Subject: Robot arm for our repair vehicles

We fit out vehicles that clear storm damage and chemical spills. Our crews still lift cut branches, drums and tools by hand. We want a sealed six-axis robot arm with a two-finger gripper, worked from inside the cab. We need 60 a year.

At full stretch it must carry 20 kg at the tool face, at least 1.15 m from the axis it turns on. In the gripper it lifts 10 kg all day and 20 kg now and then, by a rope, handle or bar. It must also pick things off the deck 500 mm from its own axis, gripper pointing down. We need 300 degrees of swing at the base, a hand that turns without end for caps and valves, and at least 80 degrees a second at every joint. Vehicles park on slopes of up to 15 degrees.

The arm with its gripper may weigh 60 kg. Its base stands on a plate 420 mm square, held from below by four M10 bolts on a 320 mm circle, two of them with 13 mm locating sleeves. The vehicle gives 48 V DC and 1,900 W. There is no room for a control cabinet, and nothing may hang outside that a branch can catch.

It works in rain and under the hose (IP66), from -20 to +50 °C. If the power fails or a drive part breaks, the load must stay up. Our own tools fit ISO 9409-1-40-4-M6, so the gripper has to come off in five minutes, without anyone handling its wires.

A machine shop with a small assembly crew will build it. We are aiming at a build cost of 60,000 euros each, and no single piece may need more than 10,000 euros of tooling.

The designer's answer:

**What the joints have to hold**

The worst case is the arm stretched out level with 20 kg on the tool face. I allow 28 kg for links and gripper ahead of the shoulder, centred 0.63 m out. The tool face is 1.17 m from the shoulder axis, so the shoulder holds 20 × 9.81 × 1.17 = 230 N m, plus about 175 for the arm itself: about 405 N m. The elbow, 0.67 m from the tool face, holds about 195.

The base axis carries nothing on level ground. It lies 113 mm behind the shoulder, which adds 48 × 9.81 × 0.113 = 53 N m to the tipping moment, and I allow 9 for the turret. On a 15 degree slope it then holds about 467 × sin 15° = 121 N m.

The wrist's bad case is a load in the jaws, 399 mm from its bending axis. With about 9 N m for the hand's own weight, 10 kg gives 48 N m there and 20 kg gives 87.

**Links that reach out and also fold**

Two equal links of 492 mm, a shoulder set 113 mm ahead of the base axis and 174 mm from wrist to tool face give 1,271 mm of reach in a straight line, and the elbow offset below adds 10. Picking from the deck at 500 mm sets the fold. With the gripper pointing down, the wrist axis is only 388 mm from the shoulder, and the two links close to 46 degrees.

With the elbow axis on both link lines, the elbow's motor drum (radius 60) and the forearm barrel (half depth 48) need 108 mm, and 150 × sin 46.5° gives 109. That leaves no room for covers or stops. So I set the elbow axis 69 mm off both lines. In the same position the barrel's line then passes 195 mm from the drum's centre.

**Pitch joints: motor beside the axis**

Shoulder, elbow and wrist bend are each a drum between two plates, with a strain wave gear inside. I could put the motor on the joint's axis. The large motor is 61 mm long with its bearings, which would all go into the shoulder's width, and it would block the axis where I want the harness. Instead it lies in a second drum, or at the wrist in the forearm's base, which also ties the two plates together, and drives by a toothed belt.

The belt pays for itself in torque. At 65% efficiency the 2.9 N m motor gives 0.65 × 2.9 × 160 = 302 N m directly, too little for the shoulder. With 24:36 teeth it gives 452. The size 40 gear may average 586; size 32 stops at 281. The elbow has the same motor, 20:30 teeth and a size 32 gear at 120:1, good for 281 N m against 195. Size 25 would stop at 140.

A belt can break, so each brake sits on the gear's input shaft. The shoulder's holds 5 × 160 = 800 N m.

The wrist is where I give something up. Its size 20 gear carries 52 N m for full life, 64 as a mean and 120 at the peak. The next size is 85 mm across, and a bearing outside it would be over 100, more than the 97 mm drum. So 10 kg in the jaws is everyday work and 20 kg is occasional.

**Roll joints: turning without end**

The base, forearm and hand turn on cartridges with hollow shafts. At the base a 1.9 N m motor gives 197 N m through 160:1. The next smaller one gives 93, less than the slope asks. A slack loop of harness on the pedestal floor is enough for 340 degrees of swing, and a peg meets a block at each end.

Forearm and hand have slip rings, so neither has an end. The forearm hangs from its roll joint as a cantilever, so that joint has two taper roller bearings back to back. The base and hand have crossed rollers.

**What each piece is made from**

Sixty a year and the tooling limit settle most of this. The pedestal is sand-cast A356, with 5.5 mm walls between its hatches. Milled from solid it would start as a 44 kg billet. The six covers of the pitch joints are sintered nylon, because steel moulds for shapes up to 310 mm long would break the tooling limit. Both sides of a joint take the same cover.

The joints' side plates, the shoulder drum and the elbow, wrist and gear housings are 7075, milled or turned. Fast shafts are stainless with ground journals.

The upper arm could be one milled beam. I weld it from 75 × 75 × 3 tube in 6061, between a milled collar and a turned drum. At the shoulder gear's 841 N m peak the tube sees 841,000 / 19,100 = 44 MPa, against roughly 110 for 6061 beside a weld. The 3 mm fillets and their fatigue still have to be worked out before release. Mating faces keep 0.5 mm of stock and are finished after welding.

**A short gripper**

Every 50 mm of gripper length adds 10 N m at the wrist with 20 kg, so a screw and nut ahead of the motor loses. A bought 50 mm actuator turns a crank on the tool axis, and two rod-end links close both fingers. Each jaw has a vee for a rope or bar.

The gripper is drawn onto a plate on the ISO flange by one M62 × 1.5 ring. Two dowels carry the torque, and spring pins meet a contact pad in the middle, so no wire is touched.

**Electronics, harness and water**

Without a cabinet, the computer, power board and base drive stand on the pedestal's floor plate, which passes their heat to the vehicle. Every other joint has its own drive board. Only power, a data pair and stop lines run through the arm, in a trunk that thins from 8 to 3.2 mm and never comes outside.

Rotating joints have lip seals and round hatches have O-rings. Covers sit on 3 mm foam held to 2 mm by steel sleeves, so the screws clamp on metal.

**Assembly and service**

The roll cartridges and belt motors are built and tried on the bench. The base drive goes into the pedestal, then the turret, the filled shoulder drum, the welded arm, the elbow, the forearm and the wrist. Each pitch joint gets its brake, belt and board as it is closed, and the harness is fed through before the covers go on. For service, taking off a cover exposes the belt or the board, and each belt motor slides in slots to tension its belt.

**Check against the brief**

- 20 kg at full stretch: met at the elbow, 281 N m for 195, and at the wrist, 52 for 20 × 9.81 × 0.174 + 9 = 43. The shoulder has 452 for 405, but the catches against a broken gear, below, could add 6 × 9.81 × 0.63 = 37. That makes 442, too close to call before the drive's 65% efficiency and the motor's torque at +50 °C are measured. If they fall short, the shoulder needs a stronger motor.
- Reach: met, 1,281 mm for 1,150.
- 10 kg in the gripper all day: 48 of the wrist gear's 52 N m, so not shown until the hand is weighed. The catches in hand and gripper have to add less than 4, or the fingers must get shorter. 20 kg now and then: 87 N m is under the gear's peak but over its mean, and at full stretch it takes about 450 of the shoulder's 452 N m, so nothing is left over there, and with the catches' weight 20 kg has to be lifted closer in. That stays open: the shoulder gets the stronger motor, unless the buyer needs 20 kg in the gripper only nearer the base. Grip is to be tested, since smooth loads held by friction alone will slip well below 20 kg. Those have to hang from a rope sling held in the vees.
- Deck pick at 500 mm: met, with the barrel's line 195 mm from the drum's centre for the 108 it needs.
- Swing: met, 340 degrees for 300. Endless hand: met, by its slip ring.
- Speed: met; the shoulder is slowest at 3,600 / 1.5 / 160 = 15 rpm, or 90 degrees a second for 80.
- 15 degree slope: met, 197 N m for 121, or for 144 with the load in the jaws and the catches on.
- Mass: open until the catches are designed. Without them the specification says 49.3 kg; my piece-by-piece sum is nearer 54, so the first arm gets weighed.
- Base: met, with four M10 threads on 320 mm, two of them seated for 13 mm sleeves; the sockets reach 190 mm from the axis and the plate 210, though the mating plugs may overhang it.
- Supply: met, 25 A or 1.2 kW on average. A peak limit of 40 A would be 1,920 W at 48 V, just over the 1,900, so the controller is set to 39 A, which is 1,872 W.
- No cabinet: met. Nothing outside to catch: met on the arm. A tall vent on the elbow's rear cap would stand 18 mm out, so it has a head of 6 mm that lies in a recess, just under the cap's face. Missed for the vehicle's own plugs and leads at the rear of the pedestal, which need a guard before release. It may have to reach past the plate, and it must leave the release button within reach of a gloved hand. Its size therefore waits for the buyer's word on the plugs, the way the leads run and the room behind the plate.
- Load stays up: met for a power cut, since every brake is spring-applied and sits on its gear's input: 800 N m for 450 at the shoulder, 384 for 239 at the elbow, 160 for 87 at the wrist. After a broken belt the controller must first notice and drop the brake, so how far the load sinks is to be tested. Missed for a broken gear, which has no brake behind it. Before release each joint that a load can turn, and the gripper's crank, needs a spring-applied toothed catch on the gear's output side, all within the 6 kg or so to spare. How far the load drops before the catch bites is to be tested too.
- IP66 and temperature: to be tested, once the heat of motors and boards at +50 °C is worked out.
- Gripper off in five minutes: to be timed. Fitting an ISO tool then also means undoing the coupling plate's four M6 and taking off plate and ring.
- Build cost and tooling: not costed, so both need quotes before release; the pedestal's pattern and core boxes are the tooling to watch. The tube arm, sintered covers, cast pedestal and shared motors serve it.

Three weak spots remain. The wrist bend and the open end of the elbow have no hard stops, so they rely on the controller; both need padded stops before release, since a control fault could swing a load into someone. At the elbow's open end only the hollow nylon rear cap comes near the motor drum, and it can't take a blow, so it has to be worked out where pads and metal faces can meet on both joints. The base stop has no buffer and needs one by then, for which the swing has 40 degrees to spare. At 100 degrees a second the stretched arm with 20 kg brings at least 0.5 × (20 × 1.283² + 28 × 0.743²) × 1.745² = 74 J to the peg, 94 mm from the axis. A pad that gives 10 mm would press on it with 7.4 kN on average. After a control fault the motor may still push with its peak of 2.2 × 197 = 434 N m, which adds up to 4.6 kN, so pad, peg and block have to be worked out together, for 12 kN at least. The pedestal casting is thick under its floor bolts, so the first one is X-rayed there. The model doesn't have the changes named above yet: it lacks the toothed catches, the padded stops at wrist and elbow, the base stop's buffer and the guard for the vehicle's plugs and leads. Its shoulder still has the 2.9 N m motor.

design.py (build123d, millimetres) builds the pieces and their assembly, and ends with product, the parts list, where each made piece names the folder of its shop programs. Part 1 of 5:

FILE: design.py
"""A sealed six-axis arm with a two-finger claw."""

import contextlib
import functools
import math
from types import SimpleNamespace as Sizes

from build123d import *


# ---------------------------------------------------------------- skeleton
# Above the pedestal each link has a side frame: x along the link, y up, z toward the belt side.
SHOULDER_AT = (113, 415)  # J2, ahead of J1 and above the foot
LINK = 492  # J2 to J3 along the beam, and J3 to J5 along the forearm
OFFSET = 69  # J3 lies so far off the beam's line and off the forearm's
FLANGE_X = 174  # J5 to the tool flange
BEAM_ANGLE, FOREARM_ANGLE, WRIST_ANGLE = 132, 4.2, -22.6

# ---------------------------------------------------------------- screws and fits
THREAD_PITCH = {2: 0.4, 2.5: 0.45, 3: 0.5, 4: 0.7, 5: 0.8, 6: 1, 8: 1.25, 10: 1.5}
CLEARANCE = {2: 2.4, 2.5: 2.9, 3: 3.4, 4: 4.5, 5: 5.5, 6: 6.6, 8: 9, 10: 11}
CAP_HEAD = {2: 3.8, 2.5: 4.5, 3: 5.5, 4: 7, 5: 8.5, 6: 10, 8: 13, 10: 16}
HEX_KEY = {2: 1.5, 2.5: 2, 3: 2.5, 4: 3, 5: 4, 6: 5, 8: 6, 10: 8}
LEAD_IN = 0.4  # chamfer on turned edges, bores and spigots
SLIP = 0.04  # a pilot is so much under its bore
EASY = 0.15  # and so much under a milled bore
TIGHT = 0.08  # a pressed spigot is so much over its bore
DOWEL_PLAY = 0.1  # a piece that slides onto the dowels of a motor drum, the forearm, the tool flange or the claw has its holes reamed so much over them
BOND = 0.06  # gap for retaining compound
K5_FIT = 0.005  # a ball bearing is pressed onto its shaft by its inner ring, which is so much under the journal
G5_FIT = 0.02  # an output bearing slides onto a journal that is so much under its bore, and is bonded there
H7_FIT = 0.02  # every outer ring slides into a seat that is so much over it; an output bearing's is clamped there, a fast one's bonded
WELD_STOCK = 0.5  # left on the upper arm's mating faces until it has been welded
END_PLAY = 0.2  # behind the second bearing of a fast shaft, so that the shoulders can't pinch the pair
NIP = 0.1  # under a seal ring's flange, so that its screws press its nose on the bearing's outer ring; sealant fills it
GASKET_T, GASKET_GAP = 3, 2  # closed-cell EPDM foam, and the gap that a sleeve, a lip or a boss holds it to
SLEEVE = {2.5: (2.7, 3.8), 3: (3.2, 4.5), 4: (4.3, 6.5)}  # bore and outside, by thread; bonded into a printed cover, it carries the screw's pull down to the metal
WIDE_WASHER = (3.2, 9, 0.8)  # ISO 7093, M3
# Screws in the drives, hubs and forks are class 12.9; those in covers, caps and the claw are stainless. On metal or on a sleeve they are tightened to their class's torque.
# The few that bear on plastic stay under 15 MPa: 0.5 N m on the claw box's wide washers, 0.12 N m in the wrist band, and the tapping screws just seated.
# Each thread is locked and sealed with anaerobic compound; each bolted face without a gasket, and each head whose hole leads inside, is bedded in flange sealant; neither is drawn

# ---------------------------------------------------------------- bought drive parts
# torque, N m by ratio: rated for full life at 2000 rpm, highest mean, and peak for starting and stopping. bolt: of the flexspline's boss
GEAR_20 = Sizes(size=20, od=70, width=7.5, pcd=62, screw=3, cup=21.3, teeth=50.8, boss=32, bore=16, boss_pcd=24, boss_t=4, bolt=5, grams=(130, 56, 84), torque={160: (52, 64, 120)})
GEAR_25 = Sizes(size=25, od=85, width=10, pcd=75, screw=4, cup=21.8, teeth=63.5, boss=40, bore=20, boss_pcd=30, boss_t=5, bolt=6, grams=(210, 84, 126), torque={160: (87, 140, 229)})
GEAR_32 = Sizes(size=32, od=110, width=14, pcd=100, screw=5, cup=23.8, teeth=81.3, boss=52, bore=26, boss_pcd=40, boss_t=6, bolt=8, grams=(445, 178, 267), torque={120: (178, 281, 459), 160: (178, 281, 484)})
GEAR_40 = Sizes(size=40, od=135, width=17, pcd=120, screw=6, cup=28.6, teeth=101.6, boss=64, bore=32, boss_pcd=50, boss_t=8, bolt=10, grams=(850, 340, 510), torque={160: (382, 586, 841)})
SPLINE_SCREWS, BOSS_SCREWS, WAVE_HUB = 12, 8, 3  # bolts of the circular spline and of the flexspline; the wave generator's hub stands so high
MOTOR_50 = Sizes(od=50, stack=14, length=22, gap=35, bore=26, torque=0.42, amps=5, rpm=4000, grams=(105, 32))
MOTOR_50_LONG = Sizes(od=50, stack=24, length=32, gap=35, bore=26, torque=0.7, amps=8, rpm=4000, grams=(170, 55))
MOTOR_60 = Sizes(od=60, stack=18, length=27, gap=43, bore=33, torque=0.9, amps=8, rpm=3000, grams=(195, 64))
MOTOR_85_SHORT = Sizes(od=85, stack=18, length=29, gap=63, bore=51, torque=1.9, amps=14, rpm=3000, grams=(375, 150))
MOTOR_85 = Sizes(od=85, stack=26, length=37, gap=63, bore=51, torque=2.9, amps=25, rpm=3600, grams=(515, 210))
AIR_GAP, STATOR_RIM = 0.6, 2.2
BRAKE_46 = Sizes(name="Brake", od=46, length=14, pcd=40, screw=2.5, torque=0.6, grams=(115, 10))
BRAKE_46_LONG = Sizes(name="Long brake", od=46, length=18, pcd=40, screw=2.5, torque=1, grams=(150, 10))
BRAKE_71 = Sizes(name="Brake", od=71, length=19, pcd=63, screw=3, torque=3.2, grams=(370, 30))
BRAKE_84 = Sizes(name="Brake", od=84, length=17, pcd=76, screw=3, torque=5, grams=(640, 50))
BALL = {"685": (5, 11, 5), "6800": (10, 19, 5), "6900": (10, 22, 6), "6002": (15, 32, 9), "6803": (17, 26, 5), "6805": (25, 37, 7)}
TAPER = Sizes(size=(40, 62, 15), cup=12, race=(53, 59), grams=(110, 55), rib=2, shim=1)  # 32908; rib: the housing's, between the two cups; shim: picked for 0.03 of preload
SEAL_WALL, SEAL_WIDTH, SEAL_GRIP = 5, 4, 0.2  # its rim and its lip stand so far into bore and shaft
FAST_TRACK = {"6900": 14, "6002": 20, "6803": 20, "6805": 28}  # the shoulder beside a gear's input bearing; the seal on it shares the bearing's bore
TUBE_SEAL, TUBE_SEAL_WIDTH = {17: 25, 10: 17}, 3  # between a cable tube and its wave generator: the seal's outside, by tube
SLIP_RING = Sizes(name="Slip ring", ways="6 x 2 A", flange=28, flange_t=2, pcd=22, body=12.5, length=14, rotor=8, grams=(8, 3))
LARGE_SLIP_RING = Sizes(name="Large slip ring", ways="2 x 15 A and 4 x 2 A", flange=35, flange_t=2, pcd=29.5, body=25, length=42, rotor=8, grams=(45, 12))
PAD = Sizes(name="Stop pad", length=22, width=56, height=12, floor=3)
FLAT_PAD = Sizes(name="Flat stop pad", length=22, width=70, height=8, floor=2.5)
BUTTON_HEAD = 7.6  # M4; in a pad it lies 3 mm and more under the face
PAD_HOLES = 32

# ---------------------------------------------------------------- boards
# plugs: (x, y, height over the board at which the cable comes in); lying: the sockets whose mouths face the edge; leads: the height at which the thin leads cross the board;
# pegs: (x, y, diameter) of the holes that key the large sockets and the fuse holders
SMALL_DRIVE = Sizes(name="Small servo drive", size=(50, 40), holes=(44, 34), screw=2.5, pad=(22, 22), pegs=[], lying=(), leads=18.5, fuse=(-18.5, 8),
                    plugs={"in": (19, 5, 18.5), "motor": (19, -8.6, 18.5), "out": (-19, -4, 18.5), "encoder": (-4.5, -17, 6), "scale": (-14, -17, 6), "brake": (-13, 17, 6)})
LARGE_DRIVE = Sizes(name="Large servo drive", size=(80, 64), holes=(72, 56), screw=3, pad=(38, 38), lying=("in", "motor", "out"), leads=19, fuse=(-25, 19),
                    pegs=[(36.5, 12, 3), (36.5, -2.3, 3), (36.5, -13.7, 3), (-36.5, 0, 3), (-25, 19, 2.4)],
                    plugs={"in": (33.5, 12, 7), "motor": (33.5, -8, 7), "out": (-33.5, 0, 7), "encoder": (-6, -28, 6), "scale": (-22, -28, 6), "brake": (-14, 28, 6)})
POWER_BOARD = Sizes(name="Power board", size=(140, 78), holes=(132, 70), screw=3, pad=(60, 10), lying=("arm",), fuse=(-46, 12),
                    pegs=[(-54.7, 3.2, 1.8), (54, 35.5, 3), (65.3, 3.2, 1.8), (55.5, -31.8, 1.8), (-46, 12, 2.4)],
                    plugs={"in": (-60, 8, 19), "arm": (54, 32.5, 7), "J1": (60, 8, 19), "resistor": (52, -27, 19), "computer": (-14, -32, 18.5),
                           "thermal": (-28, -33, 18.5), "release": (-40, -33, 18.5), "stop": (-52, -33, 18.5)})
BOARD_T, BOARD_LIFT = 1.6, 3
GAP_PAD_T = 3.5  # free; the board squeezes it by a seventh
TRUNK = (8, 7, 6, 5, 4.5, 3.2)  # its diameter to J2, J3, J4, J5, J6 and the claw
BEND = 3.15  # a cable's least radius, in diameters
PLUG_DIP = 2.8  # at an upright plug the loose cores fan out and bend down so far into its back
LYING_SOCKET = 12  # from its contacts to its mouth
COMPUTER = Sizes(size=(100, 66, 30), holes=(108, 50), ear=3)
RESISTOR = Sizes(size=(65, 27, 24), foot=47.5, holes=(35, 37), ear=3.7, tag=11.5)  # 100 W, in an aluminium case
CLIP = Sizes(at=(5, -62), wide=10, ring=13, thick=1, screw=11, land=6)  # holds the trunk where its loop under J1 begins
TERMINAL = Sizes(hole=5.3, ring=9.5, thick=1, neck=8.3, sleeve=(6.7, 13.5), height=2.8)


# ---------------------------------------------------------------- roll drives J1, J4, J6
def roll_drive(**sizes):
    """Stations along a roll drive. z = 0 is the gear housing's front face, and z runs back to the motor."""
    j = Sizes(**sizes)
    j.race_end = j.race_z + j.race[2]  # the output bearing lies between race_z and here
    j.spline_z = j.boss_z + j.gear.cup
    j.plate_z = j.spline_z + j.gear.width
    j.motor_z = j.plate_z + WAVE_HUB + BALL[j.ball][2]
    j.stack_z = j.motor_z + 1 + (j.motor.length - j.motor.stack) / 2
    j.wall_z = j.motor_z + j.motor.length + 2
    j.lead_z = j.wall_z - 0.5 - j.lead_hole / 2
    j.brake_z = j.wall_z + BALL[j.ball][2] + 2
    j.cap_z = j.brake_z + j.brake.length
    j.end_z = j.cap_z + 10
    j.encoder_d = j.seat + 16
    return j


J1 = roll_drive(name="J1", gear=GEAR_32, ratio=160, motor=MOTOR_85_SHORT, brake=BRAKE_71, race=(100, 140, 16), race_z=1, race_grams=830, track=115, boss_z=14,
                ring=(174, 9), ring_screws=(154, 12, 4), body=166, out_screws=(76, 12, 6), ball="6805", seat=24, flat=1, tube=(17, 15), motor_flange=5, flange=(252, 0, 8), lead_hole=6, slip_ring=None)
J4 = roll_drive(name="J4", gear=GEAR_25, ratio=160, motor=MOTOR_60, brake=BRAKE_46_LONG, race=(*TAPER.size[:2], 2 * TAPER.size[2] + TAPER.rib), race_z=-1, track=50, boss_z=35,
                ring=(84, 7), ring_screws=(75, 12, 4), body=84, out_screws=(28, 8, 6), ball="6803", seat=16, flat=0.7, tube=(10, 8), motor_flange=8, flange=None, lead_hole=5, slip_ring=LARGE_SLIP_RING)
J6 = roll_drive(name="J6", gear=GEAR_20, ratio=160, motor=MOTOR_50, brake=BRAKE_46, race=(40, 65, 10), race_z=1, race_grams=160, track=50, boss_z=14,
                ring=(78, 6), ring_screws=(71, 8, 2.5), body=78, out_screws=(GEAR_20.boss_pcd, BOSS_SCREWS, GEAR_20.bolt), ball="6803", seat=16, flat=0.7, tube=(10, 8), motor_flange=5, flange=(95, 27, 34), lead_hole=5, slip_ring=SLIP_RING)
# The output faces hold by friction, at 0.15: eight M6 at J4 with 260 N m, eight M5 at J6 with 155. The dowel only clocks them.
J1.dowel, J4.dowel, J6.dowel = (J1.out_screws[0], 15, 6), (33, 0, 3), (33, 22.5, 3)  # circle, angle, diameter
SKIRT_SEAL = Sizes(o_ring=(86, 2), groove=(38, 40.7))  # on the J4 gear housing, in the elbow's bore
RING_GROOVE = Sizes(at=(-5.5, -4), depth=0.6)  # round the J1 seal ring
TUBE_GRIP = 15  # a cable tube is bonded so far into its hub, beyond the pilot; a longer hub is relieved
HUB_FACE = 3  # the output hub ends so far behind the front face; the next link's spigot fills the rest of the bearing
J1_TOP, J4_X, J6_X = 162, 284, 153  # where the three front faces lie in their links
J1_MOUNT = (238, 16, 5)  # bolt circle, count, thread
J6_MOUNT = Sizes(radius=43, own=range(15, 360, 60), nose=(105, 225, 345), wires=41.8, wire_hole=3)  # angles from the top toward the belt side


# ---------------------------------------------------------------- belt motors and pitch drives J2, J3, J5
def belt_motor(**sizes):
    """Stations along a belt motor. z = 0 is its mounting face, and the pulley lies above it."""
    m = Sizes(**sizes)
    m.wall = BALL[m.ball][2] + 2
    m.stack_z = -m.wall - 1 - (m.motor.length + m.motor.stack) / 2
    m.shield_z = -m.wall - m.motor.length - 2
    m.back_z = m.shield_z - m.wall
    return m


LARGE_MOTOR = belt_motor(name="Large motor", motor=MOTOR_85, can=91, ball="6002", seat=14, flat=1, screws=(60, 4, 20), washer=(4.3, 12, 1), let_in=1.5, pulley_z=20.5, encoder=(30, 38), lead=6.5, brake_lead=47.5, light=True)
SMALL_MOTOR = belt_motor(name="Small motor", motor=MOTOR_50_LONG, can=55, ball="6900", seat=8, flat=0.5, screws=(36, 3, 16), washer=WIDE_WASHER, let_in=0, pulley_z=17, encoder=(22, 29), lead=3.5, brake_lead=29, light=False)


def pitch_drive(**sizes):
    """Stations across a pitch joint. z = 0 is the arm's middle plane, and x points to the motor. web: its thickness, and that of its boss; hub_screws: circle, angles, thread; loop_z: where the trunk's slack loop begins."""
    j = Sizes(**sizes)
    j.race_z = j.half - 2 - j.race[2]  # inner face of each bearing
    j.hub_t = j.plate_z - j.race_z + 2
    j.spline_z = j.plate_z - j.hub_t - j.gear.width
    j.web_z = j.spline_z - j.gear.cup
    j.room = j.race[1] - 5  # the drum's bore behind its bearings
    j.pilot = j.brake.od + 3
    j.brake_z = j.plate_z + 2 - j.brake_sunk
    j.ball_z = j.brake_z - 3 - BALL[j.drive.ball][2]  # inner face of the input shaft's bearing
    j.outside = j.plate_z + j.plate_t
    j.board_z = j.outside - j.board_sunk
    j.pulley_z = j.plate_z + j.drive.let_in + j.drive.pulley_z
    return j


J2 = pitch_drive(name="J2", gear=GEAR_40, ratio=160, drive=LARGE_MOTOR, brake=BRAKE_84, brake_sunk=0, race=(140, 156, 8), race_grams=190, tail="6800", board=LARGE_DRIVE, board_x=98, board_sunk=0, trunk=TRUNK[1], loop_z=-30,
                 drum=177, half=55, ring_t=8, ring_screws=(170, 3, 0), web=(6, 12), plate_z=67, plate_t=11, head=160, hub_screws=(108, range(30, 360, 30), 6),
                 centres=164.7, belt=(5, 15, 480), teeth=(24, 36))
J3 = pitch_drive(name="J3", gear=GEAR_32, ratio=120, drive=LARGE_MOTOR, brake=BRAKE_71, brake_sunk=0, race=(120, 136, 8), race_grams=170, tail="6800", board=LARGE_DRIVE, board_x=86, board_sunk=0, trunk=TRUNK[2], loop_z=-15,
                 drum=148, half=48, ring_t=4, ring_screws=(141, 2.5, 0), web=(5, 10), plate_z=54, plate_t=10, head=129, hub_screws=(84, range(15, 360, 30), 5),
                 centres=149.8, belt=(5, 15, 425), teeth=(20, 30))
J5 = pitch_drive(name="J5", gear=GEAR_20, ratio=160, drive=SMALL_MOTOR, brake=BRAKE_46_LONG, brake_sunk=4, race=(70, 86, 8), race_grams=100, tail="685", board=SMALL_DRIVE, board_x=86, board_sunk=3.5, trunk=TRUNK[4], loop_z=-20,
                 drum=97, half=48, ring_t=4.5, ring_screws=(92, 2, 11.25), web=(7, 7), plate_z=55, plate_t=9, head=87, hub_screws=(56.5, [side * angle for side in (1, -1) for angle in (15, 45, 75, 100, 135, 165)], 3),
                 centres=160.4, belt=(3, 9, 402), teeth=(24, 30))
RING_SCREWS = 16
GUIDE = Sizes(od=36, bore=30, length=7, lead=(5, -9))  # lead: where the output encoder's lead passes
SHOULDER_TILT = -76.6  # from J2 to its motor
SHOULDER_MOTOR = (SHOULDER_AT[0] + J2.centres * math.cos(math.radians(SHOULDER_TILT)), SHOULDER_AT[1] + J2.centres * math.sin(math.radians(SHOULDER_TILT)))
ELBOW_TILT = 180 - math.degrees(math.asin(OFFSET / J3.centres))  # from J3 to its motor, which lies on the beam's line
MOTOR_DRUM = Sizes(bore=99, spigot=102, pcd=108, screws=12, flange=13)
SHOULDER_DRUM = Sizes(od=112, flange=124, relief=106, land=16, screw=16, thread=10.2, half=J2.plate_z)  # screw: its length; thread: its depth
ELBOW_DRUM = Sizes(od=120, flange=120, relief=110, land=18, screw=20, thread=15.2, half=J3.plate_z, x=LINK + J3.centres * math.cos(math.radians(ELBOW_TILT)))

# Covers: circles (x, y, radius) that the outline is drawn round, and one half of the screws.
J2.cover = Sizes(round=[(0, 0, 71), (J2.centres, 0, 74)], height=38, skirt=11, edge=6, rim=9, screw=3,
                 screws=[(-66, 0), (-40, 52.5), (15, 66), (80, 67.5), (145, 68.5), (207, 54.5), (233.5, 0)])
J3.cover = Sizes(round=[(0, 0, 55), (J3.centres, 0, 62)], height=34, skirt=9, edge=5, rim=9, screw=3,
                 screws=[(-50, 0), (-29, 41), (16, 50.5), (72, 53), (128, 56), (174, 51.7), (207, 0)])
J5.cover = Sizes(round=[(0, 0, 35), (112, 19, 30), (148, 30, 18), (146, 0, 44), (164, 0, 31), (146, 0, 44), (148, -30, 18), (112, -19, 30)], height=25, skirt=6, edge=4, rim=7.5, screw=2.5,
                 screws=[(-31, 0), (-13.5, 28), (26.5, 34.5), (69, 39.8), (110.5, 45), (153, 43.5), (184.5, 17.5)])
COVER_WALL, COVER_DRAFT, COVER_SEAT, COVER_LIP = 2.5, 20, 9, 1.1
COVER_BOSS = 2.7  # the wall round a sleeve, and the gasket's land inside it
BLIND_THREAD = 5.8  # the wrist covers' threads stop short of the plates' sealing faces

# ---------------------------------------------------------------- pedestal
FOOT_D, FOOT_H, PEDESTAL_H = 362, 8, 158
BELL = [(176, 11), (166, 85), (144, 153)]  # three points (radius, height) of the wall's arc
BELL_WALL, NECK_D, LEDGE_Z = 5.5, 220, 143
HATCH = Sizes(width=100, low=13, high=145, corner=10, thick=3, border=5, window=(68, 34, 120), wall=11.2, sunk=1, stop=9.5, ring=15, seal=6, screws=[(x, z) for x in (-40.5, 40.5) for z in (23, 136)])
FOOT_BOLTS = Sizes(radius=161, angles=(60, 120, 240, 300), seat=19, scallop=10, root=1.8, blend=2.5)
FLOOR = Sizes(d=352, thick=4, top=10, boss=14, pad=21, relief=0.5, earth=(-62, 96))  # the pedestal bears on a pad round each foot bolt and each mounting bolt, bedded in sealant; relief: over the bosses
MOUNT = Sizes(pcd=320, thread=10, depth=22, boss=13, sleeve=(13, 5))  # four threads from below for the vehicle or stand, two with a seat for its locating sleeves
SOCKETS = [("Power socket", 0, 56, 22), ("Ethernet socket", -15, 101, 12), ("Stop socket", 15, 101, 12), ("Release button", 0, 82, 12)]  # x, height, thread
SOCKET_FACE = 178
ELECTRONICS = {"computer": (0, 108), "power": (180, 106), "drive": (270, 112), "resistor": (90, 105)}  # on the floor plate: angle, radius
PEG = Sizes(radius=94, angle=-133, d=12, hole=11.97, length=40, low=165)  # an undersize reamer gives the press
STOP = Sizes(angle=-47, inner=89, neck=103, outer=113, narrow=19, wide=38, height=16, tenon=4, screws=(93.8, 104.4))

# ---------------------------------------------------------------- turret, in its side frame
BLOCK = Sizes(rear=-75, front=104, step=62, low=182, ledge=216, top=258, bulge=178, bevel=198, boss=172, boss_low=172, room=(145, 105), room_x=7.5, floor=187, well=175, lid=4, lid_end=87, lip=2, hole=24)
CHEEK_KNEE = [(-75, 260), (7, 330.5), (41, 420)]
CHEEK_SCREWS = [(-68 + 27.8 * k, y) for k in range(6) for y in (222, 248)] + [(71, 210), (71, 188)]
CHEEK_SQUARES = [(-54 + 27.8 * k, 235.5) for k in range(5)]
CHEEK_TRUSS = [[(-46, 260), (-17, 281), (-26, 260)], [(-3, 260), (7, 285), (19, 260)], [(24, 299), (37, 269), (55, 295)],
               [(56, 260), (66, 274), (69, 260)], [(32, 319), (56, 314), (52, 335)], [(29, 344), (48, 357), (42, 381)]]
CHEEK_POCKET, POCKET_R = 6, 3.5
LID_SCREWS = [(x, z) for x in (-54, 1.5, 57) for z in (-60, 60)]
LID_TOP = BLOCK.top + BLOCK.lid
BACKSTOP = Sizes(x=-65.5, y=271, angle=42, end=-28, foot=6, screws=[(-36, -18), (-36, 18)])  # the middle of the pad's seat, and its tilt
PASSAGE = Sizes(y=240, z=-32, d=18, bush=16)  # harness, from the block into the motor drum

# ---------------------------------------------------------------- upper arm
NECK = Sizes(x=100, high=106, wide=100, socket=64, floor=88, screws=(48, 45.5), pitch=14)
ROOT_RELIEF = Sizes(d=167, ledge=6)  # the root drum is undercut behind its bearing seats
COLLAR = Sizes(flange=4, high=86, wide=82, end=132, dip=7)
BEAM, BEAM_WALL, BEAM_CORNER = 75, 3, 6
GUSSET = Sizes(start=262, end=329, wide=62, toe=1.5)
WELD_LEG = 3
ROOT_PAD_X = 120
PLINTH = Sizes(angle=-73.5, top=63)
CABLE_Z, CABLE_HOLE = -22, 16  # the harness leaves each drum on the far side of its web

# ---------------------------------------------------------------- elbow
BARREL_D, FLATS = 103, 96
ELBOW_END, CONE = 250, (162, 186)
ELBOW_BACK = [(38, 64), (61, 101)]  # the slope under the rear cap
J4_THREAD = 10.4  # its depth, for the bolts of the J4 drive
ELBOW_EXIT = 26  # the harness leaves the drum so far ahead of J3
ELBOW_BELLY = [(86, -4), (146, 21)]
STRIKE = Sizes(size=(56, 84, 4), slot=(40, 14), screws=[(-17, z) for z in (-32, -21, 21, 32)] + [(17, -22), (17, 22)])
PORT = Sizes(x=134, bore=76, d=97, flats=92, proud=2, spigot=6, pcd=86, groove=(-4.5, -1.8), o_ring=(73, 2))
REAR_CAP = [(5, 70), (36, 117)]
VENT = Sizes(head=(18, 6), room=20, sunk=6.2)  # its head lies in a recess, under the cap's face
REAR_SEAL = Sizes(outside=(11, 115.5, 37.8), inside=(16, 110, 32.5))  # rear end, top and half width
ELBOW_DUCT = Sizes(low=(41, 250), high=(55, 244), wide=(41, 186), half=(13, 16.5), screws=(66, 84, 118, 157, 181), row=12.3, front=[], slots=[(134, 20), (192, 32)], hollow=(60, 116), blends=(3, 10))
WRIST_DUCT = Sizes(low=(-108, 79), high=(-97, 72), wide=(-52, 52), half=(14.5, 19), screws=(-45, -19, 21, 46), row=14, front=[(72.5, 10.8)], slots=[(-68, 24), (61, 22)], hollow=None, blends=(8, 3))
DUCT_H, DUCT_SIDE, DUCT_BEVEL, DUCT_CHANNEL, DUCT_ROOF, DUCT_SEAL, DUCT_SEAT = 23, 12, 7, 11, 15, 3.8, 10
CAP_SEAT = 6  # under the screws of the rear cap and of the tail cap

# ---------------------------------------------------------------- forearm and wrist, from J5
FORK = Sizes(rear=-196, throat=-124, horn=-100, fillet=25, plug=42, floor=-199, screws=[(160, 32.5), (144.5, 35), (129, 32)], dowel=(131, 17))
MOTOR_ROOM = Sizes(d=56, rear=1.5, front=3)  # drawn out for the motor's slide and for the brake's lead; it leaves the plates 4.5 and more to seal on
BAND = Sizes(start=ELBOW_END - LINK + 1.5, lip=-202, end=-193, front=(100, 106), bore=86, screws=(-229, -211), row=46.5)
WRIST = Sizes(tail=-88, end=119, shoulder=79, spigot=92, cone=(18, 52), swell=137, sweep=119, tail_bore=84, tail_floor=-47, bores=[(78, 50), (64, 44), (26, 31)], cap_screws=46.5, groove=(40, 7, 32), cable_z=-26, tool_lead=(-30, -10), board_thread=6.2)
TAIL_SEAL = Sizes(o_ring=(79.5, 3), spigot=7, groove=(1.5, 5.5), bore=75)
NOSE = Sizes(end=160, d=108, tip=95, bore=78.4, seat=137, socket_x=145, sockets=(54, 144), floor=46.5, pocket=6, lead=2.2)
BAND_SCREWS = [(x, a) for x in (100, 112) for a in (-30, 30)]
ISO_FLANGE = Sizes(d=50, pcd=40, recess=25, depth=4, dowel=6)  # ISO 9409-1-40-4-M6
TOOL_CONTACTS = Sizes(d=16, pad=10, pins=8, grip=0.04)  # in the middle of the flange and of the tool

# ---------------------------------------------------------------- claw, from J5
# The claw comes off as a unit. The fluted ring, captive behind a plate on the ISO flange, draws the adapter's skirt onto the plate's rim:
# 80 N m on a hook spanner gives 10 kN, which keeps the joint shut up to 140 N m of bending. Two dowels carry J6's torque, and go in one way only.
RING = Sizes(start=171, lugs=179, end=185.7, d=72, tip=66, flutes=(8, 24))  # flutes: count, and the diameter of each
COUPLING = Sizes(thread=62, pitch=1.5, relief=2.5, rim=59.8, seat=177, boss=54, top=184, bore=21, head=6.2, dowels=(22, (80, 280), 5))  # dowels: radius, angles, diameter
ADAPTER = Sizes(shoulder=186, floor=(184.2, 186.2), end=198, sleeve=65, bore=51, room=36, nose=20, wires=190.5)
CLAW_BODY = Sizes(end=236, d=62, bore=46, spigot=50, screws=[(y, z) for y in (-14, 14) for z in (-24, 24)])
CLAW_DOWELS = Sizes(radius=28.2, angles=(30, 90, 270, 330), d=3, length=12)  # in each end of the body
PALM = Sizes(disc=246, face=268, d=72, flare=4.5, half=30.3, arm=52, seat=262, pockets=[(254, 10), (264, 4.6)])  # pockets: middle and length
POST = Sizes(end=312, high=24, inner=38, screws=7.3, corner=4)
CLAW_MOTOR = Sizes(d=44, rear=196, gear=50, gear_x=239, face=260, pcd=40, thread=10, boss=22, shaft=14, tip=292, rated=14, peak=36)  # a size 14 strain wave gear behind its face
KEY = Sizes(side=5, length=20, start=270, sunk=3, keyway=2.3)  # DIN 6885 A, for a shaft of 14
CLAW_BOX = Sizes(x=(179, 237), top=-25, seam=-47, bottom=-65, half=32, roof=-39, floor=-59, room=(52, 44), seal=(57, 49), recess=-36, sleeve=(7, 19), screws=(207, 225), lid_screws=(42, 54), corner=5)
CLAW_LEADS = Sizes(motor=2.5, thin=1.2, aside=1.6)
FINGER_PINS = [(255, 40), (274.5, 45.5), (296.5, 49.5)]  # the pivot, then two tie pins
FINGER_ROOT = 8.6
FINGER_BACK = [(252, 48), (316, 61), (407, 26)]  # three points of each arc
FINGER_BELLY = [(385, 8), (350, 29.5), (300, 33.5)]
FINGER_JAW = [(404, 8), (398.5, 15), (393, 8)]  # a vee that holds a rope or a rod
FINGER_NOSE = [(413, 15), (410, 8)]
FINGER_POCKETS = [(277, 294), (299, 358), (364, 383)]
FINGER_BOSS, FINGER_CORNER = 7, 2.7  # radii: left standing round the tie pins and round the hole, and in the pockets' corners
TIP_SCREWS = [(389.5, 14), (398.5, 22), (407.5, 14.5)]
TIP = Sizes(point=[(448, 11), (448, 8)], thumb=[(377, 22), (395, 41)], finger=[(381, 17), (399, 28)], taper=414, cheek=8, narrow=14)
FINGER_T, THUMB_T, FINGER_GAP, PIN_D = 6, 10, 61, 8
FINGER_HOLE = (362, 36.5)
CRANK = Sizes(radius=21, angle=34.5, hub=45, lobe=5.5, start=269, web=292, face=293)  # angle: of its pins, from the fingers' plane; its hub clears the fingers' lugs and the body's screws
LINK_X, LINK_EYE = 298, (28.5, 16.5)  # the plane of the two links, and their ball on each finger
# A link carries 1.55 kN at the actuator's peak, and 3.1 when one jaw takes it all. Each ball is clamped on a hard washer by an M5 of class 12.9, with 11 kN:
# it stays seated up to 15 N m, against 6.2 and 12.4.
ROD_END = Sizes(ball=11.11, wide=8, eye=16, thick=6, bolt=5, flats=9, female=27, male=30, thread=14, washer=(5.3, 10, 1), lug=6.5)


# ================================================================ sketching and hole features
UP = (Align.CENTER, Align.CENTER, Align.MIN)
FLIP = Rot(180, 0, 0)
FROM_FRONT = Location(Plane(origin=(0, 0, 0), x_dir=(0, 1, 0), z_dir=(1, 0, 0)))  # z along the link, x up
FROM_REAR = FROM_FRONT * FLIP
FROM_ABOVE, FROM_BELOW = Rot(-90, 0, 0), Rot(90, 0, 0)
ALONG = Plane(origin=(0, 0, 0), x_dir=(0, 1, 0), z_dir=(0, 0, -1))  # for a section (radius, x) round the link's line


def polar(radius, angle, centre=(0, 0)):
    return centre[0] + radius * math.cos(math.radians(angle)), centre[1] + radius * math.sin(math.radians(angle))


def heading(a, b):
    return math.degrees(math.atan2(b[1] - a[1], b[0] - a[0]))


def circle_of(pcd, count, z, start=0, under=False):
    """Places on a bolt circle. The z of each points out of the face: up, or down if under."""
    return [Pos(*polar(pcd / 2, start + 360 * k / count), z) * (FLIP if under else Location()) for k in range(count)]


def corners_of(size, z=0):
    return [Pos(x * size[0] / 2, y * size[1] / 2, z) for x in (-1, 1) for y in (-1, 1)]


def within(frame, places, lift=0):
    """The places as seen from outside a frame, each lifted along its own z."""
    return [frame * place * Pos(0, 0, lift) for place in places]


def lifted(places, lift):
    return within(Location(), places, lift)


def mirrored(half):
    return [*half, *[(x, -y) for x, y in half if y]]


def outline(points, plane=Plane.XY):
    """A polygon; a third number rounds that corner."""
    with BuildSketch(plane) as sketch:
        with BuildLine():
            Polyline(*[p[:2] for p in points], close=True)
        make_face()
        for x, y, radius in (p for p in points if len(p) == 3):
            fillet(sketch.vertices().sort_by_distance((x, y, 0))[0], radius)
    return sketch.sketch


def hull(circles, inset=0, plane=Plane.XY):
    """The outline that a belt takes round circles (x, y, radius), given in order."""
    area = sum(a[0] * b[1] - a[1] * b[0] for a, b in zip(circles, circles[1:] + circles[:1]))
    circles = [(x, y, r - inset) for x, y, r in (circles if area >= 0 else circles[::-1])]
    pairs = list(zip(circles, circles[1:] + circles[:1]))
    normals = [heading(a, b) - math.degrees(math.acos((a[2] - b[2]) / math.dist(a[:2], b[:2]))) for a, b in pairs]
    with BuildSketch(plane) as sketch:
        with BuildLine():
            for (a, b), before, normal in zip(pairs, normals[-1:] + normals, normals):
                CenterArc(a[:2], a[2], before, (normal - before) % 360)
                Line(polar(a[2], normal, a), polar(b[2], normal, b))
        make_face()
    return sketch.sketch


def ease(sketch, radius, *points):
    """Rounds the corners of the sketch in hand that lie nearest to these points."""
    fillet([sketch.vertices().sort_by_distance((*point, 0))[0] for point in points], radius)


def slab(sketch, low, high, mode=Mode.ADD):
    """Extrudes a sketch on the XY plane between two heights."""
    extrude(Pos(0, 0, low) * sketch, high - low, dir=(0, 0, 1), mode=mode)


def pocket(place, sketch, depth, over=0):
    """Sinks a sketch on the XY plane into the face at a place."""
    extrude(place * Pos(0, 0, over) * sketch, depth + over, dir=-Plane(place).z_dir, mode=Mode.SUBTRACT)


def rounded(width, height, radius, plane=Plane.XY):
    with BuildSketch(plane) as sketch:
        RectangleRounded(width, height, radius)
    return sketch.sketch


def section(points, edge=LEAD_IN, plane=Plane.XZ):
    """Half a section (radius, height) to revolve, with a chamfer on each square outside corner."""
    points = [p for p, q in zip(points, points[1:] + points[:1]) if math.dist(p, q) > 1e-6]
    sense = sum(a[0] * b[1] - a[1] * b[0] for a, b in zip(points, points[1:] + points[:1]))
    broken = []
    for before, corner, after in zip(points[-1:] + points, points, points[1:] + points[:1]):
        u, v = Vector(before) - Vector(corner), Vector(after) - Vector(corner)
        if edge and corner[0] and abs(u.dot(v)) < 1e-6 and v.cross(u).Z * sense > 0 and min(u.length, v.length) > 2.4 * edge:
            broken += [tuple(Vector(corner) + w.normalized() * edge)[:2] for w in (u, v)]
        else:
            broken.append(corner)
    return outline(broken, plane)


def steps(*stations):
    """One side of a stepped section, from (diameter, from, to) in order."""
    return [(d / 2, z) for d, start, end in stations for z in (start, end)]


@functools.cache
def revolved(*points):
    return Solid.revolve(Face(Wire.make_polygon([(r, 0, z) for r, z in points])), 360, Axis.Z)


def sink(places, *profile):
    """Cuts a round hole at each place; its profile is (radius, height) from the mouth down."""
    with Locations(*places):
        add(revolved((0, profile[0][1]), *[p for p in profile if p[0]], (0, profile[-1][1])), mode=Mode.SUBTRACT)


def drill(places, d, depth, over=0):
    sink(places, (d / 2, over), (d / 2, -depth))


def bore(places, *stages):
    """A stepped bore, from (diameter, depth), with a lead-in at its mouth."""
    depths = [0, *[depth for _, depth in stages]]
    wall = steps(*[(d, -top, -depth) for (d, depth), top in zip(stages, depths)])
    sink(places, (wall[0][0] + LEAD_IN, 0), (wall[0][0], -LEAD_IN), *wall[1:])


def clear(places, thread, depth, sunk=0, over=0):
    """Clearance holes, counterbored for a cap screw if sunk."""
    head, shank = CAP_HEAD[thread] / 2 + 0.25, CLEARANCE[thread] / 2
    sink(places, *([(head, over), (head, -sunk), (shank, -sunk)] if sunk else [(shank, over)]), (shank, -depth))


def sleeve_holes(places, thread, seat, height):
    """In a printed cover; the places lie on the screws' seats, so far over the metal, and the heads are sunk from so much higher."""
    head, sleeve = CAP_HEAD[thread] / 2 + 0.25, (SLEEVE[thread][1] + BOND) / 2
    sink(places, (head, height), (head, 0), (sleeve, 0), (sleeve, -seat))


def tap(places, thread, depth, over=0):
    """Blind threads, drilled two pitches deeper. A thread that runs through is a plain hole of its size."""
    core, end = (thread - THREAD_PITCH[thread]) / 2, depth + 2 * THREAD_PITCH[thread]
    sink(places, (thread / 2, over), (thread / 2, -depth), (core, -depth), (core, -end), (0, -end - core * math.tan(math.radians(20))))


def ream(places, d, depth):
    """Blind dowel holes, drilled on past the reamer."""
    core = round(d - 0.2, 1) / 2
    sink(places, (d / 2, 0), (d / 2, -depth), (core, -depth), (core, -depth - 1), (0, -depth - 1 - core * math.tan(math.radians(20))))


def d_bore(d, flat, low, high):
    """Cuts a bore with a flat on its +x side."""
    with BuildSketch(Plane.XY.offset(low)) as hole:
        Circle(d / 2)
        with Locations((d - flat, 0)):
            Rectangle(d, d, mode=Mode.SUBTRACT)
    extrude(hole.sketch, high - low, mode=Mode.SUBTRACT)


def mill_flat(d, flat, low, high):
    with Locations((d - flat, 0, low)):
        Box(d, d, high - low, align=UP, mode=Mode.SUBTRACT)


# ================================================================ bought parts, drawn simply
def make_screw(standard, d, length):
    head, key = CAP_HEAD[d] / 2, HEX_KEY[d]
    crown, key, top = {
        "ISO4762": ([(d / 2, 0), (head, 0), (head, 0.9 * d), (head - 0.08 * d, d)], key, d),
        "ISO7380": ([(d / 2, 0), (0.95 * d, 0), (0.95 * d, 0.08 * d), (0.8 * d, 0.3 * d), (0.42 * d, 0.55 * d)], 0.62 * d, 0.55 * d),
        "ISO4026": ([(d / 2, 0)], d / 2, 0)}[standard]
    with BuildPart() as screw:
        revolve(section([(0, -length), (0.38 * d, -length), (d / 2, 0.12 * d - length), *crown, (0, top)], 0), Axis.Z)
        with BuildSketch(Plane.XY.offset(top)):
            RegularPolygon(key / 2, 6, major_radius=False)
        extrude(amount=-0.42 * d, mode=Mode.SUBTRACT)
    return screw.part


def make_tapping_screw(d, length):
    with BuildPart() as screw:
        revolve(section([(0, -length), (0.1 * d, -length), (d / 2, 0.8 * d - length), (d / 2, 0), (0.92 * d, 0), (0.92 * d, 0.45 * d), (0.6 * d, 0.8 * d), (0, 0.8 * d)], 0), Axis.Z)
        with Locations((0, 0, 0.8 * d)), PolarLocations(0, 2, angular_range=180):
            Box(d, 0.2 * d, 0.8 * d, mode=Mode.SUBTRACT)
    return screw.part


def make_ring(bore_d, od, height, edge=0):
    """Washers, spacers, bushes, dowels and encoder rings."""
    with BuildPart() as ring:
        revolve(section(steps((od, 0, height), (bore_d, height, 0)), edge), Axis.Z)
    return ring.part


def make_inner_ring(bore_d, od, width):
    return make_ring(bore_d, bore_d + 0.32 * (od - bore_d), width, 0.3)


def make_outer_ring(bore_d, od, width):
    """With the rolling elements and their shields."""
    inner, shield = bore_d + 0.32 * (od - bore_d) + 0.2, od - 0.3 * (od - bore_d)
    with BuildPart() as ring:
        revolve(section(steps((od, 0, width), (shield, width, width - 0.4), (inner, width - 0.4, 0.4), (shield, 0.4, 0)), 0.3), Axis.Z)
    return ring.part


def make_taper_cup():
    """Its back is z = 0."""
    (_, od, _), (small, large) = TAPER.size, TAPER.race
    with BuildPart() as cup:
        revolve(section([(small / 2, 0), (od / 2, 0), (od / 2, TAPER.cup), (large / 2, TAPER.cup)], 0.3), Axis.Z)
    return cup.part


def make_taper_cone():
    """With its rollers and their cage, as it lies in its cup."""
    (bore_d, _, width), (small, large) = TAPER.size, (d / 2 - 0.05 for d in TAPER.race)
    rib = bore_d / 2 + 5
    with BuildPart() as cone:
        revolve(section([(bore_d / 2, 0), (rib - 2, 0), (rib - 2, 0.5), (small - 1, 0.5), (small + 0.25, 1), (large, TAPER.cup), (large - 1, width - 1), (rib, width - 1), (rib, width), (bore_d / 2, width)], 0.3), Axis.Z)
    return cone.part


def make_nut(thread, flats, height):
    with BuildPart() as nut:
        with BuildSketch():
            RegularPolygon(flats / 2, 6, major_radius=False)
        extrude(amount=height)
        revolve(section(steps((flats + 1.4, 0, height), (thread, height, 0)), 0.6), Axis.Z, mode=Mode.INTERSECT)
    return nut.part


def make_lip_seal(shaft, od, width):
    """Its open side, toward the grease, is z = 0."""
    r, rim, wall = shaft / 2, od / 2 + SEAL_GRIP, (od - shaft) / 2
    lip = [(r + wall * x, width * z) for x, z in ((0.12, 0.1), (0.32, 0.15), (0.36, 0.75), (0.76, 0.75), (0.76, 0))]
    with BuildPart() as seal:
        revolve(section([(rim, 0), (rim, width), (r + 0.16 * wall, width), (r - SEAL_GRIP, 0.3 * width), *lip], 0), Axis.Z)
    return seal.part


def make_circular_spline(gear):
    """Its fine teeth are drawn as a smooth face."""
    with BuildPart() as spline:
        revolve(section(steps((gear.od, 0, gear.width), (gear.teeth + 0.2, gear.width, 0))), Axis.Z)
        clear(circle_of(gear.pcd, SPLINE_SCREWS, gear.width, 15), gear.screw, gear.width)
    return spline.part


def make_flexspline(gear):
    r, low, top = gear.teeth / 2 - 0.1, -gear.cup, gear.width - 0.5
    with BuildPart() as cup:
        revolve(section([(gear.bore / 2, low), (gear.boss / 2, low), (gear.boss / 2, low + 1), (r - 2, low + 1), (r - 0.4, low + 3), (r - 0.4, -1), (r, 0), (r, top), (r - 1.2, top),
                         (r - 1.2, low + 3.4), (r - 2.4, low + 1.8), (gear.boss / 2, low + 1.8), (gear.boss / 2, low + gear.boss_t), (gear.bore / 2, low + gear.boss_t)], 0), Axis.Z)
        clear(circle_of(gear.boss_pcd, BOSS_SCREWS, low + gear.boss_t), gear.bolt, gear.boss_t)
    return cup.part


def make_wave_generator(gear, seat, flat, seal=0):
    """The oval plug with its thin ball bearing, drawn round. On a hollow shaft it is counterbored for a seal."""
    r, top, race = gear.teeth / 2 - 1.5, gear.width - 0.5, 0.41 * gear.teeth
    with BuildPart() as plug:
        revolve(section([(0, 0), (r, 0), (r, top), (race + 1.5, top), (race + 1.5, top - 2), (race - 1.5, top - 2), (race - 1.5, top), (seat / 2 + 4, top),
                         (seat / 2 + 4, gear.width + 0.5), (seat / 2 + 1.8, gear.width + 0.5), (seat / 2 + 1.8, gear.width + WAVE_HUB), (0, gear.width + WAVE_HUB)], 0), Axis.Z)
        d_bore(seat + SLIP, flat, 0, gear.width + WAVE_HUB)
        if seal:
            bore([FLIP], (seal, TUBE_SEAL_WIDTH))
    return plug.part


def make_stator(motor):
    """The stack, from z = 0, with its potted end windings."""
    end, coil = (motor.length - motor.stack) / 2, motor.od - 2 * STATOR_RIM - 2
    with BuildPart() as stator:
        revolve(section(steps((coil, -end, 0), (motor.od, 0, motor.stack), (coil, motor.stack, motor.stack + end),
                              (motor.gap + 2, motor.stack + end, motor.stack), (motor.gap, motor.stack, 0), (motor.gap + 2, 0, -end)), 0.3), Axis.Z)
    return stator.part


def make_brake_body(brake, seat):
    """Friction plate, armature and coil housing, round the room for the disc."""
    with BuildPart() as body:
        revolve(section(steps((brake.od, 0, 2), (brake.od - 2, 2, 6.5), (brake.od, 6.5, brake.length), (seat + 7, brake.length, 4.2), (brake.pcd - 5, 4.2, 2), (seat + 7, 2, 0)), 0.3), Axis.Z)
        clear(circle_of(brake.pcd, 3, brake.length, 60), brake.screw, brake.length, sunk=brake.screw)
    return body.part


def make_brake_disc(brake, seat, flat):
    with BuildPart() as disc:
        revolve(section([(0, 0.5), *steps((seat + 6, 0.5, 2.1), (brake.pcd - 6, 2.1, 4.1), (seat + 6, 4.1, 9)), (0, 9)], 0), Axis.Z)
        d_bore(seat + SLIP, flat, 0, 9)
    return disc.part


def pulley_d(j, teeth):
    """HTD pulleys: the tips lie under the pitch line of the belt's cords."""
    return teeth * j.belt[0] / math.pi - {3: 0.76, 5: 1.14}[j.belt[0]]


def make_pulley(j, teeth):
    pitch, width, _ = j.belt
    d = pulley_d(j, teeth)
    with BuildPart() as pulley:
        with BuildSketch(Plane.XY.offset(1)):
            Circle(d / 2)
            with PolarLocations(d / 2 - 0.1 * pitch, teeth):
                Circle(0.3 * pitch, mode=Mode.SUBTRACT)
        extrude(amount=width + 1)
        with Locations((0, 0, 0), (0, 0, width + 2)):
            Cylinder(d / 2 + 0.6 * pitch, 1, align=UP)
        d_bore(j.drive.seat, j.drive.flat, 0, width + 3)
        drill([Pos(d / 2, 0, width / 2 + 1.5) * FROM_FRONT], pitch, d / 2)  # set screw
    return pulley.part


def make_belt(j):
    wheels = [(0, 0, pulley_d(j, j.teeth[1]) / 2), (j.centres, 0, pulley_d(j, j.teeth[0]) / 2)]
    with BuildPart() as belt:
        extrude(hull(wheels, -0.35 * j.belt[0]), j.belt[1], dir=(0, 0, 1))
        extrude(hull(wheels), j.belt[1], dir=(0, 0, 1), mode=Mode.SUBTRACT)
    return belt.part


def reader_screws(j, z):
    return [Pos(j.race[0] / 2 - 6, y, z) for y in (-8, 8)]


def make_read_head(j):
    """Of a pitch joint's output encoder; it looks outward at the scale ring."""
    with BuildPart() as head:
        Cylinder(j.race[0] / 2 + 2, 5, align=UP)
        with Locations((j.race[0] / 2, 0, 0)):
            Box(20, 24, 5, align=UP, mode=Mode.INTERSECT)
        clear(reader_screws(j, 5), 2, 5)
    return head.part


def make_motor_encoder(m):
    """A sealed reader that caps the motor's shaft."""
    d, pcd = m.encoder
    with BuildPart() as cap:
        Cylinder(d / 2, 7, align=UP)
        with BuildSketch():
            SlotCenterToCenter(pcd, 6)
        extrude(amount=2)
        Cylinder(d / 2 - 2, 4.5, align=UP, mode=Mode.SUBTRACT)
        clear(circle_of(pcd, 2, 2), 2.5, 2)
    return cap.part


def make_slip_ring_stator(s):
    with BuildPart() as stator:
        revolve(section([*steps((s.flange, 0, s.flange_t), (s.body, s.flange_t, s.length)), (0, s.length), (0, s.length - 2), *steps((s.rotor + 0.4, s.length - 2, 0))], 0.3), Axis.Z)
        clear(circle_of(s.pcd, 3, s.flange_t), 2, s.flange_t)
    return stator.part


def pad_screws(z):
    return [Pos(0, y * PAD_HOLES / 2, z) for y in (-1, 1)]


def make_stop_pad(size):
    with BuildPart() as pad:
        Box(size.length, size.width, size.height, align=UP)
        chamfer(pad.edges().filter_by(Axis.Z), 3)
        clear(pad_screws(size.height), 4, size.height)
        drill(pad_screws(size.height), BUTTON_HEAD + 0.6, size.height - size.floor)
    return pad.part

def make_socket(thread, collar, length):
    """A round panel socket: its collar stands on z = 0, its thread points down."""
    with BuildPart() as socket:
        revolve(section([(0, -length), *steps((thread, -length, 0), (thread + 5, 0, 2.5), (thread + 2, 2.5, collar), (thread - 1, collar, 2)), (0, 2)], 0.3), Axis.Z)
        Cylinder(thread / 2 - 1.5, collar - 1, align=UP)
        drill(circle_of(0.4 * thread, 4, collar - 1), 0.12 * thread, 2)
    return socket.part


def make_push_button(thread, length):
    """Its bezel stands on z = 0, its thread points down."""
    with BuildPart() as button:
        revolve(section([(0, -length), *steps((thread, -length, 0), (thread + 3, 0, 2), (thread - 3, 2, 1.5)), (0, 1.5)], 0.3), Axis.Z)
    return button.part


def make_cable_clip():
    """Its loop lies along x, and its foot toward -y."""
    c = CLIP
    with BuildPart() as clip:
        with Locations((0, 0, c.ring / 2)):
            Cylinder(c.ring / 2, c.wide, rotation=(0, 90, 0))
            Cylinder(TRUNK[0] / 2, c.wide, rotation=(0, 90, 0), mode=Mode.SUBTRACT)
        slab(hull([(0, 0, c.wide / 2), (0, -c.screw, c.wide / 2)]), 0, c.thick)
        clear([Pos(0, -c.screw, c.thick)], 4, c.thick)
    return clip.part


def make_hub_bush(d):
    """Clamps the trunk on a joint's axis, and passes the output encoder's lead."""
    with BuildPart() as bush:
        add(make_ring(d, GUIDE.bore + 0.3, GUIDE.length, 0.5))
        drill([Pos(*GUIDE.lead, GUIDE.length)], 2, GUIDE.length)
    return bush.part


def make_key():
    with BuildPart() as key:
        with BuildSketch():
            SlotOverall(KEY.length, KEY.side)
        extrude(amount=KEY.side)
    return key.part


def make_grommet(hole, bore_d, length):
    """Its flange stands on z = 0, and its sleeve is squeezed into the hole below."""
    with BuildPart() as grommet:
        revolve(section(steps((hole + 0.3, -length, 0), (hole + 3, 0, 1.5), (bore_d, 1.5, -length)), 0.3), Axis.Z)
    return grommet.part


def make_lead_bush():
    """Has a hole each for the claw motor's cable and for its two thin leads."""
    (hole, length), leads = CLAW_BOX.sleeve, CLAW_LEADS
    with BuildPart() as bush:
        add(make_ring(leads.motor, hole + 0.3, length))
        drill([Pos(leads.aside, side * leads.aside, length) for side in (1, -1)], leads.thin, length)
    return bush.part


def make_socket_cap():
    with BuildPart() as cap:
        revolve(section([(0, 3.2), *steps((9.7, 3.2, 0), (14, 0, 5)), (0, 5)], 0.6), Axis.Z)
        with Locations((0, 0, 5)):
            Box(14, 1.6, 1.6, rotation=(0, 0, 45), mode=Mode.SUBTRACT)
    return cap.part


def make_panel_nut(thread):
    with BuildPart() as nut:
        with BuildSketch():
            RegularPolygon(thread / 2 + 2.5, 6, major_radius=False)
            Circle(thread / 2, mode=Mode.SUBTRACT)
        extrude(amount=3)
    return nut.part


def make_vent():
    with BuildPart() as vent:
        d, height = VENT.head
        revolve(section([(0, -7), *steps((12, -7, 0), (d, 0, height)), (0, height)], 0.6), Axis.Z)
    return vent.part


def make_o_ring(bore_d, cord):
    with BuildPart() as ring:
        Torus((bore_d + cord) / 2, cord / 2)
    return ring.part


def make_computer():
    length, width, height = COMPUTER.size
    with BuildPart() as computer:
        Box(length, width, height, align=UP)
        Box(COMPUTER.holes[0] + 8, width, COMPUTER.ear, align=UP)
        with Locations((0, 0, height)), GridLocations(0, 8, 1, 7):
            Box(length, 4, 12, mode=Mode.SUBTRACT)
        clear(corners_of(COMPUTER.holes, COMPUTER.ear), 3, COMPUTER.ear)
    return computer.part


def make_resistor():
    r, (length, _, height) = RESISTOR, RESISTOR.size
    with BuildPart() as resistor:
        Box(*r.size, align=UP)
        Box(length, r.foot, r.ear, align=UP)
        with Locations(Pos(0, 0, height / 2) * FROM_FRONT):
            Cylinder(1.5, length + 2 * r.tag)
        clear(corners_of(r.holes, r.ear), 4, r.ear)
    return resistor.part


def make_ring_terminal():
    t, (d, length) = TERMINAL, TERMINAL.sleeve
    with BuildPart() as terminal:
        slab(hull([(0, 0, t.ring / 2), (t.neck, 0, 2.4)]), 0, t.thick)
        with Locations(Pos(t.neck, 0, t.height) * FROM_FRONT):
            Cylinder(d / 2, length, align=UP)
        drill([Pos(0, 0, t.thick)], t.hole, t.thick)
    return terminal.part


def make_gap_pad(board):
    with BuildPart() as pad:
        Box(*board.pad, GAP_PAD_T, align=UP)
    return pad.part


def make_claw_motor():
    m = CLAW_MOTOR
    with BuildPart() as case:
        revolve(section([(0, m.rear), *steps((m.d, m.rear, m.gear_x), (m.gear - SLIP, m.gear_x, m.face), (m.boss, m.face, m.face + 3),
                                             (m.shaft + 0.1, m.face + 3, m.face - 15)), (0, m.face - 15)]), Axis.Z)
        drill(circle_of(m.pcd, 4, m.face), 4, m.thread)
    return case.part


KEY_SEAT = Pos(CLAW_MOTOR.shaft / 2 - KEY.sunk, 0, KEY.start + KEY.length / 2) * Rot(0, 90, 0)


def make_claw_motor_shaft():
    m = CLAW_MOTOR
    with BuildPart() as shaft:
        revolve(section([(0, m.face - 14.8), *steps((m.shaft, m.face - 14.8, m.tip)), (0, m.tip)]), Axis.Z)
        add(KEY_SEAT * make_key(), mode=Mode.SUBTRACT)
    return shaft.part


def make_rod_end(female):
    """The eye's axis is z, and its shank runs along x."""
    r = ROD_END
    with BuildPart() as eye:
        Cylinder(r.eye / 2, r.thick)
        with Locations(FROM_FRONT):
            Cylinder(r.bolt / 2, r.eye / 2 + 2 if female else r.male, align=UP)
        if female:
            with BuildSketch(Plane.YZ.offset(r.eye / 2 + 1)):
                RegularPolygon(r.flats / 2, 6, major_radius=False)
            extrude(amount=r.female - r.eye / 2 - 1)
            drill([Pos(r.female, 0, 0) * FROM_FRONT], r.bolt, r.thread)
        Sphere(r.ball / 2 + 0.03, mode=Mode.SUBTRACT)
    return eye.part


def make_rod_end_ball():
    with BuildPart() as ball:
        Sphere(ROD_END.ball / 2)
        Box(ROD_END.ball + 1, ROD_END.ball + 1, ROD_END.wide, mode=Mode.INTERSECT)
        Cylinder(ROD_END.bolt / 2, ROD_END.ball, mode=Mode.SUBTRACT)
    return ball.part


# ================================================================ circuit boards
def make_board(board):
    with BuildPart() as bare:
        extrude(rounded(*board.size, 2), BOARD_T)
        drill(corners_of(board.holes, BOARD_T), board.screw + 0.2, BOARD_T)
        for x, y, d in board.pegs:
            drill([Pos(x, y, BOARD_T)], d, BOARD_T)
    return bare.part


# ================================================================ roll drives
def output_places(j, z, under=False):
    """Where the next link is bolted to an output hub. At J1 the dowel takes the first place; at J6 the flexspline's own bolts run on into the tool flange."""
    pcd, count, _ = j.out_screws
    return circle_of(pcd, count, z, 0 if j is J6 else 180 / count, under)[j is J1:]


def output_dowel(j, z, under=False):
    pcd, angle, _ = j.dowel
    return circle_of(pcd, 1, z, angle, under)


def seal_ring_screws(j, z):
    pcd, count, _ = j.ring_screws
    return circle_of(pcd, count, z, 180 / count, under=True)


def wrist_ring(angles, z, radius=J6_MOUNT.radius):
    """Places on the J6 flange, in the drive's frame."""
    return [Pos(*polar(radius, -a), z) * FLIP for a in angles]


STOP_SEAT = FLIP * Rot(0, 0, STOP.angle)  # on the J1 flange, in the drive's frame


def stop_block_screws(z):
    """From below; z is the height over the flange's top."""
    return [Pos(r, 0, z) * FLIP for r in STOP.screws]


def stop_tenon(play=0):
    """Keys the stop block into the J1 flange, so that its screws only hold it down"""
    length = STOP.outer - 2 - STOP.inner
    return Pos(STOP.inner + length / 2, 0) * rounded(length - play, STOP.narrow - play, 4.5)


def make_roll_seal_ring(j):
    """At J1 and J6 its nose clamps the bearing's split outer ring. At J4 it lands on the housing, and clears the front cone's cage."""
    (d, thick), thread, od = j.ring, j.ring_screws[2], j.race[1]
    land, room, depth = (0, od - 2.5, j.race_z) if j is J4 else (-NIP, od - 6, 0.5)
    low, high = RING_GROOVE.at
    rim = steps((d, -thick, low), (d - 2 * RING_GROOVE.depth, low, high), (d, high, land)) if j is J1 else steps((d, -thick, land))
    with BuildPart() as ring:
        revolve(section(rim + steps((od - SLIP, land, 1), (room, 1, depth), (j.track + 4, depth, SEAL_WIDTH - thick), (j.track + 2 * SEAL_WALL, SEAL_WIDTH - thick, -thick))), Axis.Z)
        clear(seal_ring_screws(j, -thick), thread, thick, sunk=thread)
    return ring.part


TAPER_RIB = J4.race_z + TAPER.size[2], J4.race_end - TAPER.size[2]  # its two faces
